We need a small quadcopter with a propeller guard, the kind an eight-year-old flies round the living room. The buyer is a toy brand that packs it as a gift set for chain stores, and every unit that comes back after Christmas comes back to us. Plan on 200,000 a year. The tray in the gift box gives it 90 x 90 mm and 27 mm of height. Keep it under 16 g. It should fly for three minutes on a charge, and on a full charge lift at least one and a half times its own weight.

It has to work with the 2.4 GHz handset we already make, out to 15 m, and charge from our existing USB lead, which gives 4.2 V at 0.15 A through a two-pin plug with 1.25 mm pitch. Let go of the throttle and it should hold its height. A child must see which way it's facing, also in a dim room. It will drift into walls and sofas all day, so the propellers mustn't be what hits first. Propellers get lost or chewed, so a parent has to be able to change one without tools, and put the right one in the right place. The battery, on the other hand, mustn't be reachable without a tool, and a blocked propeller mustn't cook anything. It'll be tested to EN IEC 62115.

We're a plastics moulder with a hand assembly line: people with soldering irons and screwdrivers, no robots. Our moulds are plain two-plate tools with no slides, and a long thin vane doesn't fill for us if it's under 0.75 mm at its thickest.

# The design

I start from the weight. I carry 13.3 g as the design mass, so each rotor holds up 3.3 g in hover. The pieces as I draw them come to about 14.2 g, so I check the lift at that too. In flight nothing else loads the structure much. The real loads come from hands and furniture: a thumb pressing a propeller home with about 20 N, fingers pulling one off, and the guard meeting a wall.

**Fitting four rotors and a guard into 90 mm**

I put 34 mm propellers on a 37 mm square, which leaves 3 mm between neighbouring discs. The guard rail runs 21.2 mm from each motor axis and is 1.2 mm thick, so its inner side clears the blade tips by 3.6 mm.

A plain round hoop with that clearance would measure 2 x (26.2 + 21.8) = 96 mm and miss the tray. A rail with four lobes, drawn in between the rotors, measures 37 + 2 x 21.8 = 80.6 mm across. With the same gaps, 90 mm would allow propellers of 38.7 mm. At equal speed their torque would be (38.7/34)^5 = 1.9 times as high, for lift that I don't need.

**Motors and cell**

Small propellers want high speed, so the hubs sit straight on the motor shafts. Gears would add four wheels and four pinions to a hand assembly line. I buy 6 x 14 mm brushed coreless motors: 1.8 ohm, 48,000 rpm unloaded at 3.7 V, with a limit of 45,000 rpm in use.

I estimate full throttle at 40,000 rpm and 0.25 mN m. Hover, at 30,000 rpm, then takes 0.25 x (30/40)² = 0.14 mN m, and I count on 0.15. If I allow 0.1 A of no-load current, the motor gives (3.7 - 0.18) V / 5,027 rad/s = 0.70 mN m per ampere. Full throttle then takes 0.25/0.70 + 0.1 = 0.46 A, and needs 2.93 + 0.82 = 3.75 V. A full cell with about 0.25 ohm in its path gives 4.2 - 4 x 0.46 x 0.25 = 3.74 V, so the point is only just in reach, with nothing in hand. Lift goes with speed squared: (40/30)² x 3.3 = 5.9 g a rotor.

The propeller's pull, rounded up to 0.07 N, lands on the lower bush, on about 1 mm², which is 0.07 MPa.

The lead's 4.2 V points to one lithium cell. I take a 75 mAh pouch rated 35C, which gives 2.6 A, and 2C on charge, which is the lead's 0.15 A. Four motors at standstill would ask for 8 A, so the controller reads each motor's current and holds it to 0.6 A on average. If one rotor stays blocked for 0.3 s, it stops all four. The slide switch is rated 50 mA, so it only works a MOSFET that cuts the supply.

**The board as the frame**

One option is a moulded frame with a small board in the middle and motor leads threaded down the arms. That means eight long wires to route by hand. I make the board itself X-shaped instead, in 0.8 mm FR4 with four layers, reaching all four motors. Its copper carries the current, each motor's leads are soldered on top of its own arm, and the lights need no wires. Two thin shells clamp the board and give it depth.

Both shells are injection moulded in PP, which suits 200,000 a year and lets snap loops and slim struts flex. Walls are mostly about 0.75 mm. Without slides, every opening has to form where the two mould halves meet, so the windows in the legs and the mouth for the charging plug have faces leaning 3 degrees.

Each motor stands in a leg of the lower shell on four small ledges, 2.4 mm above the floor. Ribs grip the 6.0 mm can in a 5.9 mm bore. Moulding scatter can use up that 0.1 mm, so I don't rely on it. The upper shell has a cap over each motor, with a roof 0.05 mm above the can's face, and the can is trapped. A thumb's 20 N goes through hub, shaft and motor into about 3.1 mm² of ledge, or 6.5 MPa. The tightest propeller may take 36 N, which makes 12 MPa.

The cell lies crosswise in a box under the middle, between ribs. A die-cut foam pad fills the 3.25 mm up to the board and keeps the socket's pins off the pouch. It is 4.5 mm thick when free, so it is squeezed 28%, or 39% if the cell swells by 0.5 mm.

**A guard that grows out of the upper shell**

A clip-on guard could be replaced alone, but it needs its own joints and another assembly step. I mould rail, eight struts, motor caps and upper shell as one piece. The parting climbs from the shell's rim up each strut and ends in the rail's middle plane. The struts are 1.1 mm thick and leave each cap in pairs, and the blades pass at least 4 mm above them. They are light and block little of the air. The price is strength: I estimate that a push of about 2 N on the rail bends them for good.

The rail's top lies 23.9 - 21.5 = 2.4 mm below the hubs, so a bare rail would let a ceiling meet the hubs first. Each lobe therefore carries a stud that reaches 26.4 mm above the floor. The studs are 1.8 mm thick at the foot and rounded at the top, and their sides lean 3 degrees so that the thin rail comes out of the mould with them.

**Propellers that come off by hand**

The propellers are PP too, in two hands. The blades are drawn 0.75 mm thick, because our moulds don't fill them thinner, but that is measured upright, not square to their slope. They twist from 24 degrees at the axis to 9 at the tip, with a greatest chord of 4.8 mm.

A screw or clip at the hub would need a tool or more room, so the hub grips the 0.8 mm shaft by friction. Only the last 1.2 mm of the bore grips, at 0.75 ± 0.03 mm, and the rest guides. The loosest fit is 0.02 mm tight. With PP at 1,400 MPa, and a factor of 1.5 for the hub's wall, that gives 1,400 x 0.02/0.8/1.5 = 23 MPa. After the shaft's chamfer it holds 0.3 x 23 x π x 0.8 x 1.1 = 19 N. The tightest fit, 0.08 mm, strains the PP past its yield, so the grip doesn't grow in proportion; I estimate 36 N. The shaft's end stops the hub 0.6 mm above the cap.

White propellers go in front and black behind. One raised dot marks clockwise and two mark anticlockwise, on the blades and under the matching arm. Blue lights in front and red behind are there to show which way it faces in the dark.

**Holding height in its own draught**

A barometer on the board senses height, but propeller wash would upset it. Open-cell foam sits over it in a nest in the upper shell, and the air comes in round the charge socket. The aerial is a quarter-wave wire inside the upper shell: 300/2.44/4 = 31 mm in free air, and about 28 mm as drawn, because its insulation and the plastic round it shorten the wave. No wire crosses a moving joint.

**Assembly and repair**

The motors are pressed into the lower shell. The cell gets its pad and is soldered while it lies beside the board, which its 20 mm leads allow. It then goes into its box, and the board comes down over the cans. The motor leads come up through notches and are soldered in the open. The upper shell, with its foam, snaps into four loops that hold it while four 1.2 x 5 mm screws go in from below. They reach 5 - 0.9 - 0.8 = 3.3 mm past the board, points included. The propellers go on last. To change a cell, the propellers, screws and upper shell come off, and ten joints are unsoldered: eight at the motors' leads, so that the board can lift, and two at the cell's.

**Check against the brief**

- Size: met, 80.6 x 80.6 x 26.4 mm as drawn. The tray leaves 27 - 26.4 = 0.6 mm above the guard's studs.
- Mass under 16 g: to be weighed. I expect about 14.2 g as drawn, against a design mass of 13.3 g.
- Lift of 1.5 times the weight on a full cell: about 1.7 at 14.2 g, to be tested. I expect about 1.3 near empty, so the climb gets lazy.
- Three minutes: 75 mAh allows 1.5 A on average. Full throttle takes 1.8 A and would last 2.5 minutes, while the motors in hover take at most 4 x (0.15/0.70 + 0.1) = 1.3 A. To be tested in mixed flying.
- Handset, 15 m reach and height hold: to be tested.
- Charging lead: the two pins and the 1.25 mm pitch match; the plug's housing and polarity must still be checked on the lead itself. But 0.15 A fills a 75 mAh cell at twice its capacity an hour, so the cell's heat and life on charge are to be tested. Too fast a charge can set a pouch alight, and one that may only take its capacity in an hour would get double its limit. So I order a cell whose maker allows 0.15 A, and no lower-rated pouch may take its place.
- Facing: not shown yet. Propeller and light colours mark it, but propellers blur in flight and the board hides the lights from above, so children must try it, also in a dim room. If they can't tell, the lights must show from above too.
- Propellers not hitting first: met for a flat wall, which touches the rail 4.8 mm before the tips. I estimate 0.9 N for a bump at 0.4 m/s, so the rail gives 14.2 x 0.4²/0.9 = 2.5 mm of its 3.6 mm. At about 0.6 m/s it reaches the blades, and at about 0.9 m/s the struts see 2 N and bend for good. A broken guard means a new upper shell, so the struts must get thicker than 1.1 mm. Under a flat table or ceiling the studs touch 26.4 - 23.9 = 2.5 mm before the hubs. Full lift presses them up with 4 x 5.9 - 14.2 = 9.4 g, or 0.09 N, and I estimate that the rail gives 0.3 mm under that. A fast climb pushes it down further, so that is to be tested. Missed from above for anything narrow: fingers can reach the blades. Grilles against fingers could weigh only 4 x 5.9/1.5 - 14.2 = 1.5 g in all, even if they blocked no air, so a blade at full speed must be shown not to injure a child's finger, or the rotors must get grilles and a drive that can lift them.
- Propeller change without tools: to be tested with real hands, because 36 N is a stiff pull on so small a hub. If it's too stiff, the 1.2 mm grip must get shorter. PP also relaxes, and friction alone holds the hub. Colours and dots show where each one goes, but the dots are only 0.6 mm across, so that is to be tried with parents too.
- Cell behind a tool: met, by four screws.
- Blocked rotor and EN IEC 62115: to be tested. If a motor's switch fails closed, a blocked motor draws 3.7/1.8 = 2.1 A, under the cell's 4 A trip, so that heat has to be worked out, or each motor needs a fuse.
- Two-plate moulds: met, without slides. 0.75 mm blades: missed, with about 0.75 x cos 16° = 0.72 mm at the widest place. The upright thickness must grow to 0.75/cos 24° = 0.82 mm. A thinner blade would lift more.

The model doesn't have these changes yet: its rotors have no grilles or stronger drive, and its blades and struts are no thicker.

The motors are open to hair and lint, and that stays open: it has to be flown over carpet, and if rotors jam, the caps' 4.4 mm holes must get narrower.

design.py (build123d, millimetres) builds the pieces and their assembly, and ends with product, the parts list, where each made piece names the folder of its shop programs. Its other words: bodies: what moves as one, the first standing still; joins: how the copies of a body hold; joints: a tree, each at 0 in the pose drawn; holds_by: the pair that keeps a setting, or hand, or load; stops: copies that meet at the end of a range; cables: drawn only; order: each copy with the way it comes from, and how far; show: about six seconds of the product at work; yearly: how many are made in a year; spec: the ratings, loads, sizes and flows of such a product; drives: what moves each axis; balances: it walks, flies, swims or balances; tolerances: datums, sizes and fits that matter, by piece. Part 1 of 2:

FILE: design.py
"""Nano quadcopter with a clover guard. The white front looks toward -y; the craft's left is +x."""
import functools
import math

from build123d import *


# Rotor square and levels above the floor
SPACING = 37
HALF = SPACING / 2
ARM = math.hypot(HALF, HALF)
BOARD_Z = 10.3
BOARD_T = 0.8
DECK_Z = BOARD_Z + BOARD_T
WALL = 0.75
DRAFT = 1
FINE_DRAFT = 0.6
SHUT_OFF_DRAFT = 3

# Plan that the board and both shells share
WAIST = 11.4
WAIST_R = 17.9
WAIST_CENTRE = WAIST + WAIST_R
POD_R = 5.15
POD_BLEND = 1.2
ARM_END = 25

# Motor, 6 x 14 coreless; z = 0 is the can's front face
CAN_D, CAN_L, CAN_EDGE = 6, 14, 0.4
CAN_WALL = 0.4  # wall and front; it carries the magnet's flux
CAN_NOTCH = 0.6
NOSE_D, NOSE_H = 2.2, 0.5
SHAFT_D, SHAFT_OUT, SHAFT_IN = 0.8, 5, 13
SHAFT_PLAY = 0.04
END_PLAY = 0.1  # between the winding's hub and the lower bush, which takes the propeller's pull
TUBE_D, TUBE_L = 1.9, 9.5
BUSH_D, BUSH_L, BUSH_OUT = 1.5, 1.2, 0.7
MAGNET_D, MAGNET_TOP, MAGNET_L = 3.5, 0.9, 8.4  # two poles across
COIL_D, COIL_WALL, COIL_TOP, COIL_L, COIL_DISC = 4.9, 0.55, 1, 9.8, 0.6
COMMUTATOR_D, COMMUTATOR_L = 1.4, 1.5
END_CAP_D, END_CAP_RIM, END_CAP_L = 5.9, 0.5, 2.6
BRUSH_ROOM_D, BRUSH_ROOM_L = 4, 1.2
BRUSH_L, BRUSH_W, BRUSH_T, BRUSH_PRESS = 2.5, 0.4, 0.1, 0.04  # two leaves, sprung against the commutator
MOTOR_FOOT_Z = 2.4
MOTOR_Z = MOTOR_FOOT_Z + CAN_L
GRIP_D, CAP_BORE_D = 5.9, 6.1  # the leg's ribs grip the can; the upper shell's cap slides over it
LEAD_IN = 0.3

# Upper shell, one moulding with the motor caps and the guard; z = 0 is its rim
CROWN, CROWN_R = 5.5, 105
ROLL, FULLNESS = 5.6, 2.7  # the top rolls over to the rim within this width, as a superellipse of this power
DOME_SECTIONS = (0, 3, 7, 12, 18, 24, 30, 36, 42, 48, 54)  # degrees about a waist's centre
DOME_POINTS = 12  # from the rim to the ridge
SHOULDER = [(POD_R, 0), (5.05, 1.6), (4.75, 2.7), (4.15, 3.55), (2.6, 4.6)]
SHOULDER_ROOM = [(POD_R - WALL, 0), (4.3, 1.5), (4.05, 2.35), (3.6, 3), (3.07, 3.5)]  # leads the can into the cap
CAP_R, CAP_H, CAP_EDGE, CAP_BLEND, CAP_HOLE_D = 4.15, 6.05, 1.2, 0.5, 4.4
CAP_PLAY = 0.05  # over the can's face, so that the rim comes down on the board first
STRUT_RIB_W, STRUT_RIB_R = 2.1, 5.45
LUG_ANGLE, LUG_R, LUG_H = 28, 6.25, 0.7
HOOD_W, HOOD_H, HOOD_FROM, HOOD_TO, HOOD_EDGE = 6.5, 5.3, 2, 11.5, 0.5
HOOD_NOTCH_W, HOOD_NOTCH_Y = 3, 9.6
TUNNEL_W = 5.1  # at the rim; its sides lean, since the mould's halves shut in its mouth
HOOD_RIB_L, HOOD_RIB_H, HOOD_RIB_Y = 9.4, 4.5, 10.3
NEST_W, NEST_TAPER, NEST_WALL, NEST_MOUTH, NEST_FLOOR = 4, 7, 0.7, 1.6, 3.1  # narrows inward to grip the barometer's foam

# Screws, thread-forming 1.2 x 5
SCREW_D, SCREW_L, SCREW_HEAD_D, SCREW_HEAD_H = 1.2, 5, 2.3, 1
SCREW_AT = 15  # along each arm
SCREW_CLEAR_D = 1.4
PILOT_D, PILOT_L, BOSS_D = 0.95, 3.8, 2.5
WELL_D, WELL_FLOOR = 2.5, 0.9

# Lower shell; z = 0 is the floor
TRAY_DEPTH, TRAY_R, TRAY_EDGE = 5.7, 115, 1.4
BELLY_Z, BELLY_TOP, BELLY_EDGE = 0.3, 7.2, 0.6
BELLY_W, BELLY_L, BELLY_CORNER = 21.1, 18.4, 1.6
BAY_L = 21.7
POST_D, POST_PITCH, END_POST_Y, SIDE_POST_X = 2.8, 11.4, 9.9, 10.1
COLLAR_Z, COLLAR_R = 6.2, 4.3
BOWL = [(COLLAR_R, COLLAR_Z), (4.5, 7.2), (4.95, 8.8), (POD_R, BOARD_Z)]
LEG_W, LEG_R, LEG_CORNER, LEG_TOP = 2.1, 4.6, 0.75, 9.5
FOOT_T, FOOT_EDGE, FOOT_WEB_R = 1, 0.55, 0.9
CAGE_R = 3.55  # at the collar; it narrows toward the foot, where the mould's halves shut in the leg's windows
GRIP_W, GRIP_L, GRIP_TOP, LEDGE_R = 1.1, 2.9, 7.2, 2.2
LAMP_NOTCH_W, LAMP_NOTCH_H = 4.4, 0.9
LOOP_IN, LOOP_OUT, LOOP_TOP, LOOP_BOTTOM = 5.9, 6.8, 13.1, 9.3
LOOP_ANGLE, LOOP_POST_ANGLE, LOOP_LEAD_IN = 82, 9, 0.6
LOOP_PLAY = 0.15  # for the scatter of the board's thickness
LOOP_BAR_Z = DECK_Z + LUG_H + LOOP_PLAY
SWITCH_NOTCH_W, SWITCH_NOTCH_H = 8.8, 1.8
CELL_RIB_W, CELL_RIB_H, CELL_RIB_PITCH, CELL_RIB_LEAN = 0.7, 3, 6, 10
CELL_PLAY = 0.4  # a side, between the pack and those ribs
SPRUE_D, SPRUE_STUB = 2.4, 0.2  # clipped under the box, clear of the floor

# Guard; z = 0 is the upper shell's rim
RAIL_D, RAIL_H, LOBE_R, GUARD_WAIST = 1.2, 9.8, 21.2, 33.3
BEAD_D, BEAD_W, BEAD_PITCH = 1.8, 0.9, 3.5
STUD_D, STUD_H, STUD_EDGE = 1.8, 5.5, 0.4  # from the rail's middle plane to 2.5 above the hubs
STRUT_D, STRUT_H = 1.1, 4.1  # a push of about 2 N on the rail bends the struts for good
STRUT_SWEEP_R, STRUT_SWEEP, STRUT_BEND_R = 50, 9, 6
GUSSET_W, GUSSET_H, GUSSET_KNEE, GUSSET_END = 0.8, 5.5, 6.2, 8.6
WEB_W, WEB_OUT = 1, 0.2  # only where a strut meets the rail

# Propeller; z = 0 is the hub's lower face
HUB_GAP = 0.6
HUB_Z = DECK_Z + CAP_H + HUB_GAP
HUB_D, HUB_H = 3.4, 6.1
HUB_BORE_D, HUB_BORE_BAND, HUB_GRIP_L = 0.75, 0.03, 1.2
HUB_GUIDE_D = 0.83  # the rest of the bore only guides the shaft
HUB_BORE_L = MOTOR_Z + SHAFT_OUT - HUB_Z  # the shaft's end stops the hub above the cap
PROPELLER_D, BLADE_H, BLADE_SECTIONS = 34, 3.75, 12
BLADE_CHORD, BLADE_WIDEST, BLADE_ROOT_R, BLADE_ROOT_CHORD = 4.8, 9.5, 0.9, 2.2
BLADE_ROOT_ANGLE, BLADE_TIP_ANGLE = 24, 9
BLADE_T = 0.75
# The aerofoil from tail to tail, over the back and round the nose: places along the chord, and heights as shares of the thickness
AEROFOIL = [(0.99, 0.3), (0.85, 0.65), (0.65, 0.85), (0.4, 0.8), (0.15, 0.7), (0.04, 0.45), (0, 0), (0.04, -0.2), (0.15, -0.25), (0.4, -0.2), (0.7, -0.1), (1, 0)]
DOTS = {-1: 1, 1: 2}
DOT_D, DOT_H, DOT_PITCH, BLADE_DOT_AT, ARM_DOT_AT = 0.6, 0.15, 1, 4.5, 19.5

# Board and what is soldered to it
MOTOR_HOLE_D = 6.2
LEAD_WAY_W, LEAD_WAY_R, LEAD_WAY_CORNER = 3, 4.1, 0.5  # notch for a motor's leads
TIP_R, TIP_ANGLE, TIP_RAMP = 5.65, 60, 7
SOCKET_W, SOCKET_L, SOCKET_H, SOCKET_WALL, SOCKET_MOUTH_Y = 4.25, 5.5, 3.5, 0.5, 10.4  # Molex PicoBlade 53048-0210
SOCKET_PITCH, SOCKET_PIN, SOCKET_HOLE_D, SOCKET_DEPTH = 1.25, 0.32, 0.5, 3.6  # takes the 1.25 mm plug 51021-0200
SOCKET_PIN_Y, SOCKET_TAIL = SOCKET_MOUTH_Y - 4.45, 1.6
SWITCH_W, SWITCH_L, SWITCH_H, SWITCH_FRONT, SWITCH_Y = 6.7, 2.6, 1.4, 1.6, 9.45  # MSK-12C02
SWITCH_PEG_D, SWITCH_PEG_PITCH, SWITCH_PEG_Y = 0.9, 3, 0.33
KNOB_W, KNOB_T, KNOB_OUT, KNOB_IN, SWITCH_TRAVEL = 1.3, 0.7, 2.5, 1.2, 1.5
LED_L, LED_W, LED_H, LED_R = 1.6, 0.8, 0.6, 4.5  # 0603
BARO_W, BARO_L, BARO_H, BARO_AT = 2, 2.5, 0.95, (-6.2, 0.3)
BARO_FOAM, BARO_FOAM_T = 4, 3  # open cells and no adhesive; it sits in the upper shell's nest, and the sensor's lid presses 28 % into it
MOTOR_PAD_AT, MOTOR_PAD_PITCH = 20.4, 2  # on top of the arm
CELL_HOLE_X, CELL_HOLE_PITCH, CELL_HOLE_D = -9.4, 3.4, 0.8  # the cell's leads are soldered from above
AERIAL_PAD, AERIAL_RUN, AERIAL_H = (7.9, 7.6), 8.4, 2.2

# Cell, 3.7 V 75 mAh: a 601516 pouch, and its protection board taped on one end; the box is 1 longer than the two
POUCH_L, CELL_W, CELL_T, CELL_TAPE_L, CELL_EDGE = 16, 15, 6, 2.5, 1.2
CELL_L = POUCH_L + CELL_TAPE_L
# The pad keeps the socket's pins and the board's parts off the whole pouch.
PAD_L, PAD_W, PAD_T, FOAM_CORNER = 14, 14, 4.5, 0.5  # squeezed 28 %, or 39 % once the cell has swollen 0.5
CELL_Z = BELLY_Z + WALL
MOTOR_LEAD_D, CELL_LEAD_D, AERIAL_D = 0.4, 0.8, 0.5  # AWG 32, 26 and 30
CELL_LEAD_PITCH, CELL_LOOP_AT, CELL_LOOP_R = 1, (-8.5, 6, 7.7), 2.4

# Each rotor: the direction of its arm, its hand (1 is anticlockwise from above) and the angle at which its blades stand
ROTORS = {"front left": (315, -1, 137), "front right": (225, 1, 46), "rear right": (135, -1, 122), "rear left": (45, 1, 55)}

ON_FLOOR = (Align.CENTER, Align.CENTER, Align.MIN)
HANGING = (Align.CENTER, Align.CENTER, Align.MAX)


def slope(degrees):
    return math.tan(math.radians(degrees))


def on_arms(radius):
    """Four places on the diagonals, each with its x axis pointing outward."""
    return PolarLocations(radius, 4, 45)


def on_arm(angle, along, across=0, z=0):
    return Rot(0, 0, angle) * Pos(along, across, z)


def turned(*points, angle=360):
    """A solid of revolution about z from (radius, z) corners."""
    with BuildPart() as part:
        with BuildSketch(Plane.XZ):
            Polygon(*points, align=None)
        revolve(axis=Axis.Z, revolution_arc=angle)
    return part.part


def turned_curve(curve, *corners):
    """The same from a smooth curve and the corners that close it."""
    with BuildPart() as part:
        with BuildSketch(Plane.XZ):
            with BuildLine():
                Spline(*curve)
                Polyline(curve[-1], *corners, curve[0])
            make_face()
        revolve(axis=Axis.Z)
    return part.part


def shared_edges(part, first, second):
    """The edges at which a face of the first kind meets one of the second."""
    others = {edge for face in part.faces().filter_by(second) for edge in face.edges()}
    return [edge for face in part.faces().filter_by(first) for edge in face.edges() if edge in others]


# Upper shell

def dome_height(point, inset):
    """A spherical crown that rolls over into the four waists."""
    def roll(x, y):
        gaps = (math.hypot(x, y - WAIST_CENTRE), math.hypot(x - WAIST_CENTRE, y))
        parts = (min((gap - WAIST_R - inset) / (ROLL - inset), 1) for gap in gaps)
        return math.prod((1 - (1 - part) ** FULLNESS) ** (1 / FULLNESS) for part in parts)

    radius = math.hypot(point.X, point.Y)
    ridge = radius / math.sqrt(2)
    return (CROWN - inset - radius ** 2 / (2 * CROWN_R)) * roll(point.X, point.Y) / roll(ridge, ridge)


def dome_section(angle, inset):
    """A section square to the waist, from 1 below the rim up to the arm's ridge."""
    up = Vector(0, 0, 1)
    way = Vector(math.sin(math.radians(angle)), -math.cos(math.radians(angle)))
    rim = Vector(0, WAIST_CENTRE) + way * (WAIST_R + inset)
    span = WAIST_CENTRE / (way.X - way.Y) - WAIST_R - inset
    lean = up + way * slope(2 * DRAFT)
    flank = [rim + way * span * (k / 60) ** 3 for k in range(2, 61)]
    fine = Wire.make_polygon([rim - lean, rim, *(spot + up * dome_height(spot, inset) for spot in flank)], close=False)
    ridge = fine @ 1
    keel = Vector(ridge.X, ridge.Y, -1)
    curve = Edge.make_spline([fine @ (k / DOME_POINTS) for k in range(DOME_POINTS + 1)], tangents=[lean, fine % 1], parameters=list(range(DOME_POINTS + 1)))
    return Wire([curve, Edge.make_line(ridge, keel), Edge.make_line(keel, rim - lean)])


def dome(inset):
    """The domed X: one eighth is lofted, then mirrored and patterned."""
    eighth = Solid.make_loft([dome_section(angle, inset) for angle in DOME_SECTIONS])
    faces = [face for face in eighth.faces() if 0.01 < face.center().X < face.center().Y - 0.01]
    faces += [face.mirror(Plane.YZ) for face in faces]
    whole = Solid(Shell([face.rotate(Axis.Z, turn) for turn in range(0, 360, 90) for face in faces])).fix()
    return whole.split(Plane.XY.offset(-0.5))


@functools.cache
def upper_skin():
    with BuildPart() as skin:
        add(dome(0))
        with on_arms(ARM):
            add(turned_curve([(POD_R + 0.03, -1), *SHOULDER], (0, SHOULDER[-1][1]), (0, -1)))
        split(bisect_by=Plane.XY.offset(-0.4))
        fillet(shared_edges(skin.part, GeomType.BSPLINE, GeomType.REVOLUTION), POD_BLEND)
        split(bisect_by=Plane.XY)
        with on_arms(ARM):
            add(motor_cap())
        fillet(shared_edges(skin.part, GeomType.CONE, lambda face: face.geom_type not in (GeomType.CONE, GeomType.TORUS)), CAP_BLEND)
        # lugs for the lower shell's loops
        with on_arms(ARM), Locations(Rot(0, 0, -LUG_ANGLE / 2)):
            add(turned((POD_R - WALL / 2, 0), (LUG_R, 0), (LUG_R, LUG_H), (POD_R - WALL / 2, LUG_H), angle=LUG_ANGLE))
        add(hood())
        add(guard())
    return skin.part


def motor_cap():
    """Its roof lies over the can's face and keeps the motor on its ledges."""
    with BuildPart() as cap:
        Cone(CAP_R, CAP_R - CAP_H * slope(FINE_DRAFT), CAP_H, align=ON_FLOOR)
        fillet(cap.edges().sort_by(Axis.Z)[-1], CAP_EDGE)
    return cap.part


def hood():
    """Stands over the charge socket, with a rib at each side; the gap round the socket vents the barometer."""
    with BuildPart() as part:
        with BuildSketch(), Locations((0, HOOD_FROM)):
            Rectangle(HOOD_W, HOOD_TO - HOOD_FROM, align=(Align.CENTER, Align.MIN))
        extrude(amount=HOOD_H, taper=FINE_DRAFT)
        fillet(part.edges().group_by(Axis.Z)[-1].sort_by(Axis.Y)[1:3], HOOD_EDGE)
        with BuildSketch(Plane.XY.offset(HOOD_RIB_H / 2)), Locations((0, HOOD_RIB_Y)):
            SlotOverall(HOOD_RIB_L, WALL + 0.1)
        extrude(amount=HOOD_RIB_H / 2, taper=DRAFT)
    return part.part


def foam_nest():
    """A square wall that hangs from the roof over the barometer, with crossed ribs for a floor."""
    window = (NEST_W - NEST_WALL) / 2 - LEAD_IN
    with BuildPart() as nest:
        with BuildSketch(Plane.XY.offset(NEST_MOUTH)):
            RectangleRounded(NEST_W + 2 * NEST_WALL, NEST_W + 2 * NEST_WALL, NEST_WALL)
        extrude(amount=CROWN - NEST_MOUTH, taper=-DRAFT)
        with BuildSketch(Plane.XY.offset(NEST_MOUTH)):
            Rectangle(NEST_W, NEST_W)
        extrude(amount=NEST_FLOOR - NEST_MOUTH, taper=NEST_TAPER, mode=Mode.SUBTRACT)
        chamfer(nest.faces().sort_by(Axis.Z)[0].inner_wires()[0].edges(), LEAD_IN / 2)
        with BuildSketch(Plane.XY.offset(NEST_FLOOR)), GridLocations(window + NEST_WALL, window + NEST_WALL, 2, 2):
            Rectangle(window, window)
        extrude(amount=CROWN - NEST_FLOOR, taper=DRAFT, mode=Mode.SUBTRACT)
    return nest.part


@functools.cache
def upper_room():
    bore, hole, roof, top = CAP_BORE_D / 2, CAP_HOLE_D / 2, MOTOR_Z - DECK_Z + CAP_PLAY, CAP_H + 0.2
    corner = CAN_EDGE / 2
    with BuildPart() as room:
        add(dome(WALL))
        with on_arms(ARM):
            add(turned_curve(SHOULDER_ROOM, (bore, roof - corner), (bore - corner, roof), (hole, roof), (hole - (top - roof) * slope(DRAFT), top), (0, top), (0, 0)))
        split(bisect_by=Plane.XY)
        with Locations(BARO_AT):
            add(foam_nest(), mode=Mode.SUBTRACT)
        # screw bosses with their pilot holes
        with on_arms(SCREW_AT):
            Cone(BOSS_D / 2, BOSS_D / 2 + CROWN * slope(DRAFT), CROWN, align=ON_FLOOR, mode=Mode.SUBTRACT)
            add(turned((0, 0), (SCREW_D / 2, 0), (PILOT_D / 2, LEAD_IN), (PILOT_D / 2, PILOT_L), (0, PILOT_L)))
        # the socket's tunnel, and the notch for the plug's key
        with BuildSketch(), Locations((0, SOCKET_MOUTH_Y - SOCKET_L - 0.3)):
            Rectangle(TUNNEL_W, SOCKET_L + 2.5, align=(Align.CENTER, Align.MIN))
        extrude(amount=HOOD_H - WALL - 0.1, taper=SHUT_OFF_DRAFT)
        with BuildSketch(Plane.XY.offset(HOOD_H + 0.2)), Locations((0, HOOD_NOTCH_Y)):
            Rectangle(HOOD_NOTCH_W, HOOD_TO - HOOD_NOTCH_Y + 0.5, align=(Align.CENTER, Align.MIN))
        extrude(amount=-2 * WALL, taper=-SHUT_OFF_DRAFT)
    return room.part


def make_upper_shell():
    with BuildPart() as shell:
        add(upper_skin())
        add(upper_room(), mode=Mode.SUBTRACT)
    return shell.part


# Lower shell

def tray(inset):
    """The X-shaped tray under the board: a shallow bowl, cut by the four waists."""
    keel = BOARD_Z - TRAY_DEPTH + inset
    rim = keel + ARM_END ** 2 / (2 * TRAY_R)
    with BuildPart() as part:
        with BuildSketch(Plane.XZ):
            with BuildLine():
                TangentArc((0, keel), (ARM_END, rim), tangent=(1, 0))
                Polyline((ARM_END, rim), (ARM_END, BOARD_Z), (0, BOARD_Z), (0, keel))
            make_face()
        revolve(axis=Axis.Z)
        with PolarLocations(WAIST_CENTRE, 4):
            Cone(WAIST_R + inset + BOARD_Z * slope(DRAFT), WAIST_R + inset, BOARD_Z, align=ON_FLOOR, mode=Mode.SUBTRACT)
        flanks = part.faces().filter_by(GeomType.CONE)
        fillet([edge for face in flanks for edge in face.edges() if edge.length > TRAY_DEPTH and edge.center().Z < BOARD_Z - 1], TRAY_EDGE - inset)
    return part.part


def belly(inset):
    """The battery box, with a bay at each end and eight round ribs."""
    with BuildPart() as part:
        with BuildSketch(Plane.XY.offset(BELLY_TOP)):
            RectangleRounded(BELLY_W - 2 * inset, BELLY_L - 2 * inset, BELLY_CORNER - inset)
            Rectangle(POST_PITCH, BAY_L - 2 * inset)
        extrude(amount=BELLY_Z + inset - BELLY_TOP, taper=FINE_DRAFT)
        fillet(part.edges().group_by(Axis.Z)[0], BELLY_EDGE - inset / 2)
        with Locations((0, 0, BELLY_Z + inset)):
            with GridLocations(POST_PITCH, 2 * END_POST_Y, 2, 2):
                add(post(inset))
            with GridLocations(2 * SIDE_POST_X, POST_PITCH, 2, 2):
                add(post(inset))
    return part.part


def post(inset):
    height, radius = BELLY_TOP - BELLY_Z - inset, POST_D / 2 - inset
    with BuildPart() as part:
        Cone(radius - height * slope(FINE_DRAFT), radius, height, align=ON_FLOOR)
        fillet(part.edges().sort_by(Axis.Z)[0], BELLY_EDGE + 0.1 - inset / 2)
    return part.part


def leg():
    """A cross that the motor's bore leaves standing as four posts on a foot."""
    with BuildPart() as part:
        with BuildSketch(Plane.XY.offset(LEG_TOP)) as cross:
            grown = LEG_TOP * slope(FINE_DRAFT)
            for turn in (0, 90):
                RectangleRounded(2 * (LEG_R + grown), LEG_W + 2 * grown, LEG_CORNER, rotation=turn)
            fillet(cross.vertices().sort_by_distance((0, 0, 0))[:4], FOOT_WEB_R)
        extrude(amount=-LEG_TOP, taper=FINE_DRAFT)
        fillet(part.edges().group_by(Axis.Z)[0], FOOT_EDGE)
    return part.part


def motor_seat():
    """The room in a leg, less four ribs that lead the can in, grip it and carry it on ledges. The leads rise between the ribs."""
    grip = GRIP_D / 2
    cage_foot = CAGE_R - (COLLAR_Z - FOOT_T) * slope(SHUT_OFF_DRAFT)
    with BuildPart() as seat:
        add(turned_curve([(CAGE_R, COLLAR_Z), *[(r - WALL, z) for r, z in BOWL[1:]]], (0, BOARD_Z), (0, FOOT_T), (cage_foot, FOOT_T)))
        with BuildSketch(Plane.XY.offset(FOOT_T)):
            for turn in (0, 90):
                Rectangle(2 * COLLAR_R, GRIP_W, rotation=turn)
        extrude(amount=GRIP_TOP - FOOT_T, taper=FINE_DRAFT, mode=Mode.SUBTRACT)
        add(turned((0, FOOT_T), (LEDGE_R, FOOT_T), (LEDGE_R + 0.03, MOTOR_FOOT_Z), (grip, MOTOR_FOOT_Z), (grip, MOTOR_FOOT_Z + GRIP_L),
                   (BOWL[1][0] - WALL - 0.05, GRIP_TOP), (0, GRIP_TOP)))
    return seat.part


@functools.cache
def latch_loop():
    """Rises outside a pod, frames its light and snaps over the upper shell's lug."""
    bar = [(LOOP_OUT, LOOP_TOP), (LOOP_IN + LOOP_LEAD_IN, LOOP_TOP), (LOOP_IN, LOOP_TOP - LOOP_LEAD_IN)]
    root = POD_R - WALL / 2
    with BuildPart() as loop:
        with Locations(Rot(0, 0, -LOOP_ANGLE / 2)):
            add(turned(*bar, (LOOP_IN, LOOP_BAR_Z), (LOOP_OUT, LOOP_BAR_Z), angle=LOOP_ANGLE))
        with Locations(Rot(0, 0, -LOOP_ANGLE / 2), Rot(0, 0, LOOP_ANGLE / 2 - LOOP_POST_ANGLE)):
            add(turned(*bar, (LOOP_IN, BOARD_Z), (root, BOARD_Z), (root, LOOP_BOTTOM - LEAD_IN), (LOOP_OUT - LEAD_IN, LOOP_BOTTOM), (LOOP_OUT, LOOP_BOTTOM + LEAD_IN), angle=LOOP_POST_ANGLE))
    return loop.part


@functools.cache
def lower_skin():
    well_top = BOARD_Z - WELL_FLOOR
    with BuildPart() as skin:
        add(tray(0))
        with on_arms(ARM):
            add(turned_curve([(COLLAR_R - 0.2, COLLAR_Z - 1.5), *BOWL], (0, BOARD_Z), (0, COLLAR_Z - 1.5)))
        fillet(shared_edges(skin.part, GeomType.REVOLUTION, lambda face: face.geom_type not in (GeomType.REVOLUTION, GeomType.PLANE)), POD_BLEND)
        with on_arms(ARM):
            Cylinder(POD_R + WALL, COLLAR_Z, align=ON_FLOOR, mode=Mode.SUBTRACT)
            add(leg())
        add(belly(0))
        with Locations((0, 0, BELLY_Z)):
            Cone(SPRUE_D / 2 - SPRUE_STUB * slope(2 * DRAFT), SPRUE_D / 2, SPRUE_STUB, align=HANGING)
        for arm, hand, angle in ROTORS.values():
            with Locations(on_arm(arm, ARM_DOT_AT, z=BOARD_Z - TRAY_DEPTH + ARM_DOT_AT ** 2 / (2 * TRAY_R))), GridLocations(0, DOT_PITCH, 1, DOTS[hand]):
                Cylinder(DOT_D / 2, 2 * DOT_H)
        # wells for the screws' heads
        with on_arms(SCREW_AT):
            Cone(WELL_D / 2 + well_top * slope(FINE_DRAFT), WELL_D / 2, well_top, align=ON_FLOOR, mode=Mode.SUBTRACT)
            Cylinder(SCREW_CLEAR_D / 2, BOARD_Z, align=ON_FLOOR, mode=Mode.SUBTRACT)
    return skin.part


def cell_ribs():
    """Two in each bay centre the pouch; they lean back to lead it in."""
    with BuildPart() as ribs:
        with BuildSketch(Plane.XY.offset(CELL_Z + CELL_RIB_H)), GridLocations(CELL_RIB_PITCH, 0, 2, 1):
            Rectangle(CELL_RIB_W, BAY_L)
        extrude(amount=-CELL_RIB_H, taper=-FINE_DRAFT)
        with BuildSketch(Plane.XY.offset(CELL_Z)):
            Rectangle(CELL_L, CELL_W + 2 * CELL_PLAY)
        extrude(amount=CELL_RIB_H, taper=-CELL_RIB_LEAN, mode=Mode.SUBTRACT)
    return ribs.part


@functools.cache
def lower_room():
    boss = WELL_D / 2 + WALL
    with BuildPart() as room:
        add(tray(WALL))
        add(belly(WALL))
        add(cell_ribs(), mode=Mode.SUBTRACT)
        with on_arms(SCREW_AT):
            Cone(boss + BOARD_Z * slope(FINE_DRAFT), boss, BOARD_Z, align=ON_FLOOR, mode=Mode.SUBTRACT)
        with on_arms(ARM):
            add(motor_seat())
        # notches in the rim for the lights and the switch
        with Locations((0, 0, BOARD_Z)):
            with on_arms(ARM + LED_R):
                Box(2 * (POD_R - LED_R) + 0.6, LAMP_NOTCH_W, LAMP_NOTCH_H, align=HANGING)
            with Locations((0, WAIST, 0)):
                Box(SWITCH_NOTCH_W, SWITCH_L, SWITCH_NOTCH_H, align=HANGING)
    return room.part


def make_lower_shell():
    with BuildPart() as shell:
        add(lower_skin())
        add(lower_room(), mode=Mode.SUBTRACT)
        with on_arms(ARM):
            add(latch_loop())
    return shell.part


# Guard, part of the upper shell

def strut_line(start):
    """A strut's centre line in the xz plane: level from the cap, a gentle sweep, then a bend up into the rail."""
    sweep = math.radians(STRUT_SWEEP)
    end = math.acos(math.cos(sweep) - (RAIL_H - STRUT_H - STRUT_SWEEP_R * (1 - math.cos(sweep))) / STRUT_BEND_R)
    level_to = LOBE_R - STRUT_SWEEP_R * math.sin(sweep) - STRUT_BEND_R * (math.sin(end) - math.sin(sweep))
    with BuildLine() as line:
        level = Line((start, STRUT_H), (level_to, STRUT_H))
        rise = JernArc(level @ 1, level % 1, STRUT_SWEEP_R, STRUT_SWEEP)
        JernArc(rise @ 1, rise % 1, STRUT_BEND_R, math.degrees(end - sweep))
    return Plane.XZ * line.wire()


def strut():
    start = CAP_R - WALL
    lean = STRUT_H * slope(SHUT_OFF_DRAFT)
    with BuildPart() as part:
        with BuildSketch(Plane((start, 0, STRUT_H), x_dir=(0, 0, -1), z_dir=(1, 0, 0))):
            Circle(STRUT_D / 2)
        sweep(path=strut_line(start))
        add(gusset(start))
        # the rib on which the strut stands; the mould's parting climbs along its edges
        for z, reach, width in ((0, STRUT_RIB_R, STRUT_RIB_W), (STRUT_H, STRUT_RIB_R + lean, STRUT_RIB_W - 2 * lean)):
            with BuildSketch(Plane.XY.offset(z)), Locations((CAN_D / 2, 0)):
                Rectangle(reach - CAN_D / 2, width, align=(Align.MIN, Align.CENTER))
        loft()
        # a web fills the corner under the rail, so that the mould can leave it
        bend = strut_line(start).edges().sort_by(Axis.X)[-1]
        with BuildSketch(Plane.XZ):
            add(Plane.XZ.to_local_coords(Face(Wire([bend, *Wire.make_polygon([bend @ 0, ((bend @ 0).X, 0, RAIL_H), bend @ 1], close=False).edges()]))))
            split(bisect_by=Plane((LOBE_R - RAIL_D / 2 - WEB_OUT, RAIL_H, 0), z_dir=(1, -slope(SHUT_OFF_DRAFT), 0)))
        extrude(amount=WEB_W / 2, both=True)
    return part.part


def gusset(start):
    with BuildPart() as part:
        with BuildSketch(Plane.XZ):
            with BuildLine():
                top = Line((start, GUSSET_H + 0.15), (GUSSET_KNEE, GUSSET_H - 0.1))
                TangentArc(top @ 1, (GUSSET_END, STRUT_H), tangent=top % 1)
                Polyline((GUSSET_END, STRUT_H), (start, STRUT_H), top @ 0)
            make_face()
        extrude(amount=GUSSET_W / 2, both=True)
        fillet([edge for edge in part.edges().filter_by(Plane.XZ) if edge.center().Z > STRUT_H + 0.1 and edge.center().X > start + 0.1], GUSSET_W / 2 - 0.1)
    return part.part


def waist_radius():
    """Of the hollow arc that joins two lobes of the rail."""
    rise = GUARD_WAIST - HALF
    return (HALF ** 2 + rise ** 2 - LOBE_R ** 2) / (2 * (LOBE_R - rise))


def rail():
    hollow = waist_radius()
    centre = Vector(0, GUARD_WAIST + hollow)
    meet = centre + (Vector(HALF, HALF) - centre).normalized() * hollow
    tip = HALF + LOBE_R / math.sqrt(2)
    waist = Edge.make_three_point_arc((-meet.X, meet.Y), (0, GUARD_WAIST), meet)
    lobe = Edge.make_three_point_arc(meet, (tip, tip), (meet.Y, meet.X))
    with BuildPart() as part:
        for turn in range(0, 360, 90):
            for arc in (waist.rotate(Axis.Z, turn), lobe.rotate(Axis.Z, turn)):
                with BuildSketch(Plane(arc @ 0, x_dir=(0, 0, -1), z_dir=arc % 0)):
                    Circle(RAIL_D / 2)
                sweep(path=arc)
        # two beads at each waist, and a stud on each lobe, over its gate
        spread = math.degrees(BEAD_PITCH / 2 / hollow)
        with PolarLocations(centre.Y, 4), PolarLocations(hollow, 2, 180 - spread, 4 * spread):
            add(bead())
        with on_arms(ARM + LOBE_R):
            add(stud())
    return part.part


def bead():
    with BuildPart() as part:
        Cylinder(BEAD_D / 2, BEAD_W, rotation=(90, 0, 0))
        fillet(part.edges().filter_by(GeomType.CIRCLE), BEAD_W / 2 - 0.1)
    return part.part


def stud():
    """Meets a ceiling before the hubs do."""
    with BuildPart() as part:
        Cone(STUD_D / 2, STUD_D / 2 - STUD_H * slope(SHUT_OFF_DRAFT), STUD_H, align=ON_FLOOR)
        fillet(part.edges().sort_by(Axis.Z)[-1], STUD_EDGE)
    return part.part


def guard():
    with BuildPart() as part:
        with Locations((0, 0, RAIL_H)):
            add(rail())
        with on_arms(ARM), PolarLocations(0, 2, -45, 180):
            add(strut())
    return part.part


# Propellers

def blade_slope(radius):
    """The blade twists evenly from root to tip."""
    return slope(BLADE_ROOT_ANGLE + (BLADE_TIP_ANGLE - BLADE_ROOT_ANGLE) * radius / (PROPELLER_D / 2))


def blade_chord(radius):
    """A parabola from the root to the widest place, then an ellipse to the tip."""
    if radius < BLADE_WIDEST:
        return BLADE_CHORD - (BLADE_CHORD - BLADE_ROOT_CHORD) * ((BLADE_WIDEST - radius) / (BLADE_WIDEST - BLADE_ROOT_R)) ** 2
    return BLADE_CHORD * math.sqrt(1 - ((radius - BLADE_WIDEST) / (PROPELLER_D / 2 + 0.05 - BLADE_WIDEST)) ** 2)


def blade_section(number):
    """A cambered aerofoil with a round nose, a flat face and a tail that is cut off blunt; the nose lies higher."""
    radius = BLADE_ROOT_R + (PROPELLER_D / 2 - BLADE_ROOT_R) * math.sin(math.pi / 2 * number / BLADE_SECTIONS)
    chord = blade_chord(radius)
    thickness = BLADE_T * math.tanh(chord / BLADE_T)
    points = [(radius, chord * (along - 0.5), BLADE_H + blade_slope(radius) * chord * (0.5 - along) + thickness * height) for along, height in AEROFOIL]
    return Face(Wire([Edge.make_spline(points, parameters=list(range(len(points)))), Edge.make_line(points[-1], points[0])]))


def propeller(hand):
    waist, grip = BLADE_H - 1, HUB_BORE_L - HUB_GRIP_L
    with BuildPart() as prop:
        with BuildSketch(Plane.XZ):
            with BuildLine():
                Polyline((0, HUB_H), (0, HUB_BORE_L), (HUB_BORE_D / 2, HUB_BORE_L), (HUB_BORE_D / 2, grip), (HUB_GUIDE_D / 2, grip - LEAD_IN / 2),
                         (HUB_GUIDE_D / 2, LEAD_IN), (HUB_GUIDE_D / 2 + LEAD_IN / 2, 0),
                         (HUB_D / 2 - waist * slope(DRAFT), 0), (HUB_D / 2, waist), (HUB_D / 2, HUB_H - HUB_D / 2))
                TangentArc((HUB_D / 2, HUB_H - HUB_D / 2), (0, HUB_H), tangent=(0, 1))
            make_face()
        revolve(axis=Axis.Z)
        blade = loft([blade_section(number) for number in range(BLADE_SECTIONS + 1)], mode=Mode.PRIVATE)
        with PolarLocations(0, 2, 90):
            add(blade)
        with Locations((0, 0, BLADE_H + BLADE_T / 3)), PolarLocations(BLADE_DOT_AT, 2, 90), GridLocations(DOT_PITCH, 0, DOTS[hand], 1):
            Cylinder(DOT_D / 2, BLADE_T / 2 + DOT_H, align=ON_FLOOR)
        if hand == 1:
            mirror(about=Plane.YZ, mode=Mode.REPLACE)
    return prop.part


def make_propeller_cw():
    return propeller(-1)


def make_propeller_ccw():
    return propeller(1)


# Board and foam

def board_tip():
    """A ring round the motor, which stands out a little further where it carries the light."""
    foot = Vector(POD_R, 0).rotate(Axis.Z, TIP_ANGLE + TIP_RAMP)
    corner = Vector(TIP_R, 0).rotate(Axis.Z, TIP_ANGLE)
    with BuildSketch() as tip:
        with BuildLine():
            ring = ThreePointArc((foot.X, -foot.Y), (-POD_R, 0), foot)
            ramp = TangentArc(foot, corner, tangent=ring % 1)
            mirror(ramp, about=Plane.XZ)
            ThreePointArc(corner, (TIP_R, 0), (corner.X, -corner.Y))
        make_face()
    return tip.sketch


def board_outline():
    tip = board_tip()
    with BuildSketch() as plan:
        Circle(ARM_END)
        with PolarLocations(WAIST_CENTRE, 4):
            Circle(WAIST_R, mode=Mode.SUBTRACT)
        with on_arms(ARM):
            add(tip)
        fillet([corner for corner in plan.vertices() if min(abs(corner.X), abs(corner.Y)) > WAIST and math.hypot(corner.X, corner.Y) < ARM_END - 1 and abs(abs(corner.X) - abs(corner.Y)) > 1], POD_BLEND)
    return plan.sketch


def motor_opening():
    """Passes over the seated can, with a notch on the arm's side through which the leads come up."""
    with BuildSketch() as opening:
        Circle(MOTOR_HOLE_D / 2)
        RectangleRounded(LEAD_WAY_R, LEAD_WAY_W, LEAD_WAY_CORNER, align=(Align.MAX, Align.CENTER))
    return opening.sketch


def make_board():
    with BuildPart() as board:
        with BuildSketch():
            add(board_outline())
            with on_arms(ARM):
                add(motor_opening(), mode=Mode.SUBTRACT)
            with Locations((CELL_HOLE_X, 0)), GridLocations(0, CELL_HOLE_PITCH, 1, 2):
                Circle(CELL_HOLE_D / 2, mode=Mode.SUBTRACT)
            with on_arms(SCREW_AT):
                Circle(SCREW_CLEAR_D / 2, mode=Mode.SUBTRACT)
            with Locations((0, SOCKET_PIN_Y)), GridLocations(SOCKET_PITCH, 0, 2, 1):
                Circle(SOCKET_HOLE_D / 2, mode=Mode.SUBTRACT)
            with Locations((0, SWITCH_Y + SWITCH_PEG_Y)), GridLocations(SWITCH_PEG_PITCH, 0, 2, 1):
                Circle(SWITCH_PEG_D / 2, mode=Mode.SUBTRACT)
        extrude(amount=BOARD_T)
    return board.part


def foam(length, width, thickness):
    with BuildPart() as part:
        with BuildSketch():
            RectangleRounded(length, width, FOAM_CORNER)
        extrude(amount=thickness)
    return part.part


def make_cell_pad():
    return foam(PAD_L, PAD_W, PAD_T)


def make_barometer_foam():
    return foam(BARO_FOAM, BARO_FOAM, BARO_FOAM_T)


# Bought: the motor

def make_motor_can():
    rim, inside = END_CAP_RIM - CAN_L, CAN_D / 2 - CAN_WALL
    with BuildPart() as can:
        with BuildSketch(Plane.XZ) as section:
            Polygon((CAN_D / 2, rim), (CAN_D / 2, 0), (NOSE_D / 2, 0), (NOSE_D / 2, NOSE_H), (BUSH_D / 2, NOSE_H), (BUSH_D / 2, -TUBE_L),
                    (TUBE_D / 2, -TUBE_L), (TUBE_D / 2, -CAN_WALL), (inside, -CAN_WALL), (inside, rim), align=None)
            fillet(section.vertices().sort_by_distance((CAN_D / 2, 0))[0], CAN_EDGE)
        revolve(axis=Axis.Z)
        with Locations((0, 0, rim)), PolarLocations(CAN_D / 2, 2, 45):
            Box(CAN_NOTCH + CAN_WALL, CAN_NOTCH, CAN_NOTCH, mode=Mode.SUBTRACT)  # where the brush cap is staked
    return can.part


def sleeve(outside, inside, length):
    with BuildPart() as part:
        Cylinder(outside / 2, length, align=HANGING)
        Hole(inside / 2)
    return part.part


def make_motor_bush():
    return sleeve(BUSH_D, SHAFT_D + SHAFT_PLAY, BUSH_L)


def make_motor_magnet():
    return sleeve(MAGNET_D, TUBE_D, MAGNET_L)


def make_motor_brush_cap():
    top = END_CAP_L - CAN_L
    with BuildPart() as cap:
        with Locations((0, 0, -CAN_L)):
            Cylinder(END_CAP_D / 2, END_CAP_RIM, align=ON_FLOOR)
            Cylinder(CAN_D / 2 - CAN_WALL, END_CAP_L, align=ON_FLOOR)
        with Locations((0, 0, top)):
            CounterBoreHole((SHAFT_D + SHAFT_PLAY) / 2, BRUSH_ROOM_D / 2, BRUSH_ROOM_L, SHAFT_IN + top + SHAFT_PLAY)
        with PolarLocations(COMMUTATOR_D / 2 - BRUSH_PRESS, 2, 90), Locations((0, -BRUSH_ROOM_D / 2, top - BRUSH_W)):
            Box(BRUSH_T, BRUSH_L, BRUSH_W, align=(Align.MIN, Align.MIN, Align.CENTER))  # brushes
    return cap.part


def make_motor_shaft():
    with BuildPart() as shaft:
        with Locations((0, 0, SHAFT_OUT)):
            Cylinder(SHAFT_D / 2, SHAFT_OUT + SHAFT_IN, align=HANGING)
        chamfer(shaft.edges().group_by(Axis.Z)[-1], 0.1)
    return shaft.part


def make_motor_winding():
    """A cup on a moulded hub, which carries the commutator below and runs against the lower bush above."""
    floor, inside, hub, thrust = -COIL_TOP - COIL_L, COIL_D / 2 - COIL_WALL, COMMUTATOR_D / 2, -TUBE_L - END_PLAY
    return turned((COIL_D / 2, -COIL_TOP), (inside, -COIL_TOP), (inside, floor + COIL_DISC), (hub, floor + COIL_DISC), (hub, thrust), (SHAFT_D / 2, thrust),
                  (SHAFT_D / 2, floor - COMMUTATOR_L), (hub, floor - COMMUTATOR_L), (hub, floor), (COIL_D / 2, floor))


# Bought: cell, socket, switch, lights, barometer and screws

def make_cell():
    with BuildPart() as cell:
        with Locations((CELL_TAPE_L / 2, 0, 0)):
            Box(POUCH_L, CELL_W, CELL_T, align=ON_FLOOR)
        fillet(cell.edges().filter_by(Axis.X), CELL_EDGE)
        fillet(cell.faces().sort_by(Axis.X)[-1].edges(), CELL_EDGE / 2)
    return cell.part


def make_cell_protection():
    with BuildPart() as end:
        with Locations((-POUCH_L / 2, 0, CELL_T / 2)):
            Box(CELL_TAPE_L, CELL_W - CELL_EDGE, CELL_T - CELL_EDGE)
        fillet(end.faces().sort_by(Axis.X)[0].edges(), CELL_EDGE / 2)
    return end.part


def make_socket():
    """The mouth is at y = 0 and looks toward +y."""
    behind = (Align.CENTER, Align.MAX, Align.MIN)
    with BuildPart() as socket:
        Box(SOCKET_W, SOCKET_L, SOCKET_H, align=behind)
        with Locations((0, 0, SOCKET_WALL)):
            Box(SOCKET_W - 2 * SOCKET_WALL, SOCKET_DEPTH, SOCKET_H - 2 * SOCKET_WALL, align=behind, mode=Mode.SUBTRACT)
            Box(HOOD_NOTCH_W - 0.3, SOCKET_DEPTH / 3, SOCKET_H, align=behind, mode=Mode.SUBTRACT)  # keyway for the plug
        Box(SOCKET_PIN, SOCKET_DEPTH, SOCKET_WALL, align=behind, mode=Mode.SUBTRACT)
        with Locations((0, -SOCKET_DEPTH / 2, 0)):
            Box(SOCKET_PITCH, SOCKET_DEPTH / 2, SOCKET_WALL, align=behind, mode=Mode.SUBTRACT)  # window for the plug's detent
        with GridLocations(SOCKET_PITCH, 0, 2, 1):
            add(make_socket_pin(), mode=Mode.SUBTRACT)
    return socket.part


def make_socket_pin():
    back = SOCKET_PIN_Y - SOCKET_MOUTH_Y
    with BuildPart() as pin:
        with Locations((0, back - SOCKET_PIN / 2, SOCKET_H / 2)):
            Box(SOCKET_PIN, -back - SOCKET_WALL, SOCKET_PIN, align=(Align.CENTER, Align.MIN, Align.MAX))
            Box(SOCKET_PIN, SOCKET_PIN, SOCKET_H / 2 + SOCKET_TAIL, align=(Align.CENTER, Align.MIN, Align.MAX))
    return pin.part


def make_switch():
    """Hangs under the board; its knob looks toward +y."""
    with BuildPart() as switch:
        with Locations((0, SWITCH_FRONT - SWITCH_L / 2, 0)):
            Box(SWITCH_W, SWITCH_L, SWITCH_H, align=HANGING)
        with Locations((0, SWITCH_FRONT, -SWITCH_H / 2 - 0.15)):
            Box(KNOB_W + SWITCH_TRAVEL, 2 * KNOB_IN + 0.1, KNOB_T + 0.1, mode=Mode.SUBTRACT)
        with Locations((0, SWITCH_PEG_Y, 0)), GridLocations(SWITCH_PEG_PITCH, 0, 2, 1):
            Cylinder(SWITCH_PEG_D / 2 - 0.07, BOARD_T - 0.3, align=ON_FLOOR)
    return switch.part


def make_switch_knob():
    with BuildPart() as knob:
        with Locations((-SWITCH_TRAVEL / 2, SWITCH_FRONT - KNOB_IN, -SWITCH_H / 2 - 0.15)):
            Box(KNOB_W, KNOB_IN + KNOB_OUT, KNOB_T, align=(Align.CENTER, Align.MIN, Align.CENTER))
    return knob.part


def make_led():
    with BuildPart() as led:
        Box(LED_W, LED_L, LED_H / 3, align=HANGING)
        Box(LED_W, LED_L - 0.4, LED_H, align=HANGING)
    return led.part


def make_barometer():
    with BuildPart() as sensor:
        Box(BARO_W, BARO_L, BARO_H, align=ON_FLOOR)
        with Locations((0, BARO_L / 4, BARO_H)):
            Hole(0.15, 0.2)  # vent
    return sensor.part


def make_screw():
    with BuildPart() as screw:
        Cylinder(SCREW_HEAD_D / 2, SCREW_HEAD_H, align=ON_FLOOR)
        fillet(screw.edges().group_by(Axis.Z)[-1], SCREW_HEAD_H / 2)
        add(turned((0, 0), (0, -SCREW_L), (0.1, -SCREW_L), (SCREW_D / 2, 0.8 * SCREW_D - SCREW_L), (SCREW_D / 2, 0)))
        with Locations((0, 0, SCREW_HEAD_H)), PolarLocations(0, 2, 0, 180):
            Box(SCREW_D, SCREW_D / 4, SCREW_HEAD_H, mode=Mode.SUBTRACT)  # cross recess
    return screw.part

# Places

MOTORS = [on_arm(arm, ARM, z=MOTOR_Z) for arm, hand, angle in ROTORS.values()]
HUBS = [Pos(motor.position.X, motor.position.Y, HUB_Z) * Rot(0, 0, angle - 90) for motor, (arm, hand, angle) in zip(MOTORS, ROTORS.values())]
LIGHTS = [on_arm(arm, ARM + LED_R, z=BOARD_Z) for arm, hand, angle in ROTORS.values()]
SCREWS = [on_arm(arm, SCREW_AT, z=BOARD_Z - WELL_FLOOR) * Rot(180, 0, 0) for arm, hand, angle in ROTORS.values()]
SOCKET_AT = Pos(0, SOCKET_MOUTH_Y, DECK_Z)
SWITCH_AT = Pos(0, SWITCH_Y, BOARD_Z)

if __name__ == "__main__":
    can, bush, magnet, brush_cap, shaft, winding = make_motor_can(), make_motor_bush(), make_motor_magnet(), make_motor_brush_cap(), make_motor_shaft(), make_motor_winding()
    clockwise, anticlockwise, led, screw, socket_pin = make_propeller_cw(), make_propeller_ccw(), make_led(), make_screw(), make_socket_pin()
    assembly = Compound(children=[
        Location() * make_lower_shell(),  # Lower shell-1
        Pos(0, 0, BOARD_Z) * make_board(),  # Flight board-1
        Pos(0, 0, DECK_Z) * make_upper_shell(),  # Upper shell-1
        HUBS[0] * clockwise,  # White propeller CW-1
        HUBS[1] * anticlockwise,  # White propeller CCW-1
        HUBS[2] * clockwise,  # Black propeller CW-1
        HUBS[3] * anticlockwise,  # Black propeller CCW-1
        *[place * can for place in MOTORS],  # Motor can
        *[place * Pos(0, 0, z) * bush for place in MOTORS for z in (BUSH_OUT, BUSH_L - TUBE_L)],  # Motor bush
        *[place * Pos(0, 0, -MAGNET_TOP) * magnet for place in MOTORS],  # Motor magnet
        *[place * brush_cap for place in MOTORS[0::2]],  # Motor brush cap CW
        *[place * brush_cap for place in MOTORS[1::2]],  # Motor brush cap CCW
        *[place * shaft for place in MOTORS],  # Motor shaft
        *[place * winding for place in MOTORS],  # Motor winding
        Pos(0, 0, CELL_Z) * make_cell(),  # Cell-1
        Pos(0, 0, CELL_Z) * make_cell_protection(),  # Cell protection-1
        Pos(CELL_TAPE_L / 2, 0, BOARD_Z - PAD_T) * make_cell_pad(),  # Cell pad-1
        SOCKET_AT * make_socket(),  # Charge socket-1
        *[SOCKET_AT * Pos(side * SOCKET_PITCH / 2, 0, 0) * socket_pin for side in (-1, 1)],  # Charge socket pin
        SWITCH_AT * make_switch(),  # Power switch-1
        SWITCH_AT * make_switch_knob(),  # Power switch knob-1
        *[place * led for place in LIGHTS[:2]],  # Blue LED
        *[place * led for place in LIGHTS[2:]],  # Red LED
        Pos(*BARO_AT, DECK_Z) * make_barometer(),  # Barometer-1
        Pos(*BARO_AT, DECK_Z + NEST_FLOOR - BARO_FOAM_T) * make_barometer_foam(),  # Barometer foam-1
        *[place * screw for place in SCREWS],  # Screw
    ])


def motor_lead(arm, side, finish):
    """From the brush cap, up along the can between two ribs and through the board's notch, to its pad on top of the arm."""
    across = MOTOR_PAD_PITCH / 2
    way = [((-0.6, 0.6, MOTOR_FOOT_Z), (0, 0, -1)), ((-1.45, 1.45, FOOT_T + MOTOR_LEAD_D / 2), (-1, 1, 0)), ((-2.3, 2.3, MOTOR_FOOT_Z), (0, 0, 1)),
           ((-3, 1.3, COLLAR_Z), (-0.1, -0.25, 1)), ((-3.2, across, BOARD_Z), (0, 0, 1)), ((-4.4, across, DECK_Z + MOTOR_LEAD_D), (-1, 0, 0)),
           ((MOTOR_PAD_AT - ARM, across, DECK_Z + MOTOR_LEAD_D / 2), (-1, 0, 0))]
    return {"d": MOTOR_LEAD_D, "finish": finish,
            "through": [["frame", list(on_arm(arm, ARM + x, side * y, z).position), list(Vector(u, side * v, w).rotate(Axis.Z, arm))] for (x, y, z), (u, v, w) in way]}


def cell_lead(side, finish):
    """From the cell's taped end, round a loop in the root of an arm, and up into its plated hole: 20 mm, so that the cell lies beside the board for soldering."""
    (x, y, z), bend = CELL_LOOP_AT, CELL_LOOP_R
    way = [((-POUCH_L / 2, CELL_LEAD_PITCH / 2, CELL_Z + CELL_T - CELL_EDGE / 2), (0, 1, 1)), ((x + bend, y, z), (0, 1, 0)), ((x, y + bend, z), (-1, 0, 0)),
           ((x - bend, y, z), (0, -1, 0)), ((-10, 2.7, z + 0.7), (0.45, -1, 0.8)), ((CELL_HOLE_X, CELL_HOLE_PITCH / 2, BOARD_Z), (0, 0, 1))]
    return {"d": CELL_LEAD_D, "finish": finish, "through": [["frame", [x, side * y, z], [u, side * v, w]] for (x, y, z), (u, v, w) in way]}


AERIAL_Z = DECK_Z + AERIAL_H
MOTOR = "coreless motor 6 x 14, shaft 0.8, 3.7 V, 0.6 A, 48000 rpm unloaded, winding 1.8 ohm, N35 magnet"
CELL = "lithium polymer pouch cell 601516, 3.7 V, 75 mAh, 35C, maker allows charging at 2C (0.15 A), with protection board (trips at 4 A) and 20 mm leads"
SOCKET = "wire-to-board socket 53048-0210, 2 pins, 1.25 mm pitch, right angle, 1 A"
SWITCH = "slide switch MSK-12C02, SPDT, surface mount, right angle, 2.5 mm knob, 1.5 mm travel, 50 mA"
BLUE = "#08b4f8 plastic"
PROPELLERS = ["White propeller CW-1", "White propeller CCW-1", "Black propeller CW-1", "Black propeller CCW-1"]
BRUSH_CAPS = ["Motor brush cap CW-1", "Motor brush cap CCW-1", "Motor brush cap CW-2", "Motor brush cap CCW-2"]
LEDS = ["Blue LED-1", "Blue LED-2", "Red LED-1", "Red LED-2"]
LEAD_COLOURS = {-1: ("red plastic", "blue plastic"), 1: ("white plastic", "black plastic")}
NUMBERS = (1, 2, 3, 4)


def motor_copies(n):
    return [f"Motor can-{n}", f"Motor bush-{2 * n - 1}", f"Motor bush-{2 * n}", f"Motor magnet-{n}", BRUSH_CAPS[n - 1], f"Motor shaft-{n}", f"Motor winding-{n}"]


def spun(turns):
    return {name: hand * 360 * turns for name, (arm, hand, angle) in ROTORS.items()}


product = {
    "name": "Nano quadcopter with propeller guard",
    "yearly": 200000,
    "pieces": {
        "Lower shell": {"folder": "lower_shell", "material": "PP", "finish": BLUE},
        "Upper shell": {"folder": "upper_shell", "material": "PP", "finish": BLUE},
        "White propeller CW": {"folder": "propeller_cw", "material": "PP", "finish": "white plastic"},
        "Black propeller CW": {"folder": "propeller_cw", "material": "PP", "finish": "black plastic"},
        "White propeller CCW": {"folder": "propeller_ccw", "material": "PP", "finish": "white plastic"},
        "Black propeller CCW": {"folder": "propeller_ccw", "material": "PP", "finish": "black plastic"},
        "Flight board": {"folder": "flight_board", "material": "FR4", "finish": "#35553a plastic"},
        "Cell pad": {"folder": "cell_pad", "material": "foam", "finish": "white foam"},
        "Barometer foam": {"folder": "barometer_foam", "material": "foam", "finish": "black foam"},
        "Motor can": {"bought": MOTOR, "material": "steel, nickel plated", "finish": "nickel", "grams": 0.5},
        "Motor bush": {"bought": MOTOR, "material": "sintered bronze", "finish": "bronze", "grams": 0.01},
        "Motor magnet": {"bought": MOTOR, "material": "neodymium", "finish": "nickel", "grams": 0.55},
        "Motor brush cap CW": {"bought": MOTOR, "material": "nylon", "finish": "black plastic", "grams": 0.06},
        "Motor brush cap CCW": {"bought": MOTOR, "material": "nylon", "finish": "white plastic", "grams": 0.06},
        "Motor shaft": {"bought": MOTOR, "material": "stainless steel", "finish": "steel", "grams": 0.07},
        "Motor winding": {"bought": MOTOR, "material": "copper", "finish": "copper", "grams": 0.2},
        "Cell": {"bought": CELL, "material": "foil pouch, lithium polymer", "finish": "silver foil", "grams": 2.1},
        "Cell protection": {"bought": CELL, "material": "circuit board under polyimide tape", "finish": "yellow tape", "grams": 0.2},
        "Charge socket": {"bought": SOCKET, "material": "nylon", "finish": "#e8d8b0 plastic", "grams": 0.07},
        "Charge socket pin": {"bought": SOCKET, "material": "brass, tinned", "finish": "tin", "grams": 0.005},
        "Power switch": {"bought": SWITCH, "material": "nylon in a steel frame", "finish": "#30303a plastic", "grams": 0.07},
        "Power switch knob": {"bought": SWITCH, "material": "nylon", "finish": "#9a5f22 plastic", "grams": 0.005},
        "Blue LED": {"bought": "LED 0603 blue, 20 mA", "material": "epoxy", "finish": "clear blue", "grams": 0.002},
        "Red LED": {"bought": "LED 0603 red, 20 mA", "material": "epoxy", "finish": "clear red", "grams": 0.002},
        "Barometer": {"bought": "pressure sensor BMP280, LGA 2 x 2.5", "material": "steel lid on laminate", "finish": "steel", "grams": 0.01},
        "Screw": {"bought": "TAPPING 1.2x5"},
    },
    # The bore's grip alone holds a propeller, so it stays under the shaft's size in every cavity.
    "tolerances": {f"{colour} propeller {hand}": {"features": [{"at": [0, 0, HUB_BORE_L - HUB_GRIP_L / 2], "d": HUB_BORE_D, "size": [-HUB_BORE_BAND, HUB_BORE_BAND]}]}
                   for colour in ("White", "Black") for hand in ("CW", "CCW")},
    "bodies": {
        "frame": ["Lower shell-1"],
        **{name: [PROPELLERS[n - 1], f"Motor shaft-{n}", f"Motor winding-{n}"] for n, name in zip(NUMBERS, ROTORS)},
        "knob": ["Power switch knob-1"],
    },
    "joins": [
        ["Upper shell-1", "Lower shell-1", "snap"],
        *[[f"Motor can-{n}", "Lower shell-1", "press"] for n in NUMBERS],
        *[[PROPELLERS[n - 1], f"Motor shaft-{n}", "press"] for n in NUMBERS],
        *[[part, "Flight board-1", "solder"] for part in ("Charge socket pin-1", "Charge socket pin-2", "Power switch-1", "Barometer-1", *LEDS)],
        ["Cell-1", "Cell pad-1", "glue"],
        ["Barometer foam-1", "Upper shell-1", "press"],
    ],
    "joints": [
        *[{"name": name, "type": "hinge", "on": "frame", "moves": name, "at": list(place.position), "axis": [0, 0, 1]} for name, place in zip(ROTORS, MOTORS)],
        {"name": "power", "type": "slide", "on": "frame", "moves": "knob", "at": [0, SWITCH_Y + SWITCH_FRONT, BOARD_Z - SWITCH_H / 2], "axis": [1, 0, 0],
         "range": [0, SWITCH_TRAVEL], "holds_by": ["Power switch knob-1", "Power switch-1"]},
    ],
    "stops": [{"joint": "power", "at": end, "between": ["Power switch knob-1", "Power switch-1"]} for end in (0, SWITCH_TRAVEL)],
    # Direct drive. Hover takes 30000 rpm and 0.15 mN m. On a full cell, with its sag, the blades reach 40000 rpm at 0.25 mN m and lift 6 g each:
    # 1.7 times the weight in all, 1.5 times at half charge and 1.3 times when the cell is nearly empty.
    # The speed listed is the motor's limit, and each rotor is driven one way only
    "drives": [{"joint": name, "by": [f"Motor can-{n}", f"Motor shaft-{n}"], "rated": 0.00015, "peak": 0.00025, "speed": 45000 * 6, "brake": False} for n, name in zip(NUMBERS, ROTORS)],
    "balances": True,
    # Rail VBAT: the cell, 3.7 V, 2.6 A at most, on its two leads; the charge socket lies across it (4.2 V, 0.15 A).
    # The charger is in the USB lead's plug, which is not part of this design. The cell's protection board cuts overcharge, deep discharge and shorts.
    # Rail VSW: VBAT behind the P-channel MOSFET Q5, which the power switch turns on; off, it cuts every drive. 3.7 V, 2.5 A at most.
    # Rail +3V0: regulator U5 on VSW, 3.0 V, 40 mA, for controller U1, inertial sensor U2, radio U3 and barometer U4, all on the board.
    # Motors M1 to M4: from VSW through their two leads to the low-side switches Q1 to Q4 (5 A), with flyback diodes D1 to D4.
    # A motor takes 0.45 A at full speed, and would take 2 A at standstill. U1 reads each one's current on its shunt, R15 to R18,
    # and shortens its pulses to hold 0.6 A on average; the four pulse in turn. A rotor that stays blocked for 0.3 s stops all four.
    # Lights D5 to D8: from VSW by the arms' copper, through resistors to U1. The aerial is a quarter-wave wire on U3. No brakes, encoders or fans.
    # Every lead is soldered from the board's top and has no plug.
    "cables": [
        *[motor_lead(arm, side, finish) for arm, hand, angle in ROTORS.values() for side, finish in zip((-1, 1), LEAD_COLOURS[hand])],
        cell_lead(1, "red plastic"),
        cell_lead(-1, "black plastic"),
        {"d": AERIAL_D, "finish": "grey plastic", "through": [
            ["frame", [*AERIAL_PAD, DECK_Z], [0, 0, 1]], ["frame", [AERIAL_RUN, AERIAL_PAD[1] - AERIAL_H, AERIAL_Z], [0.1, -1, 0]],
            ["frame", [AERIAL_RUN, -AERIAL_RUN / 2, AERIAL_Z], [0, -1, 0]], ["frame", [AERIAL_RUN / 2, -AERIAL_RUN, AERIAL_Z], [-1, 0, 0]],
            ["frame", [-AERIAL_RUN / 2, -AERIAL_RUN, AERIAL_Z], [-1, 0, 0]]]},
    ],
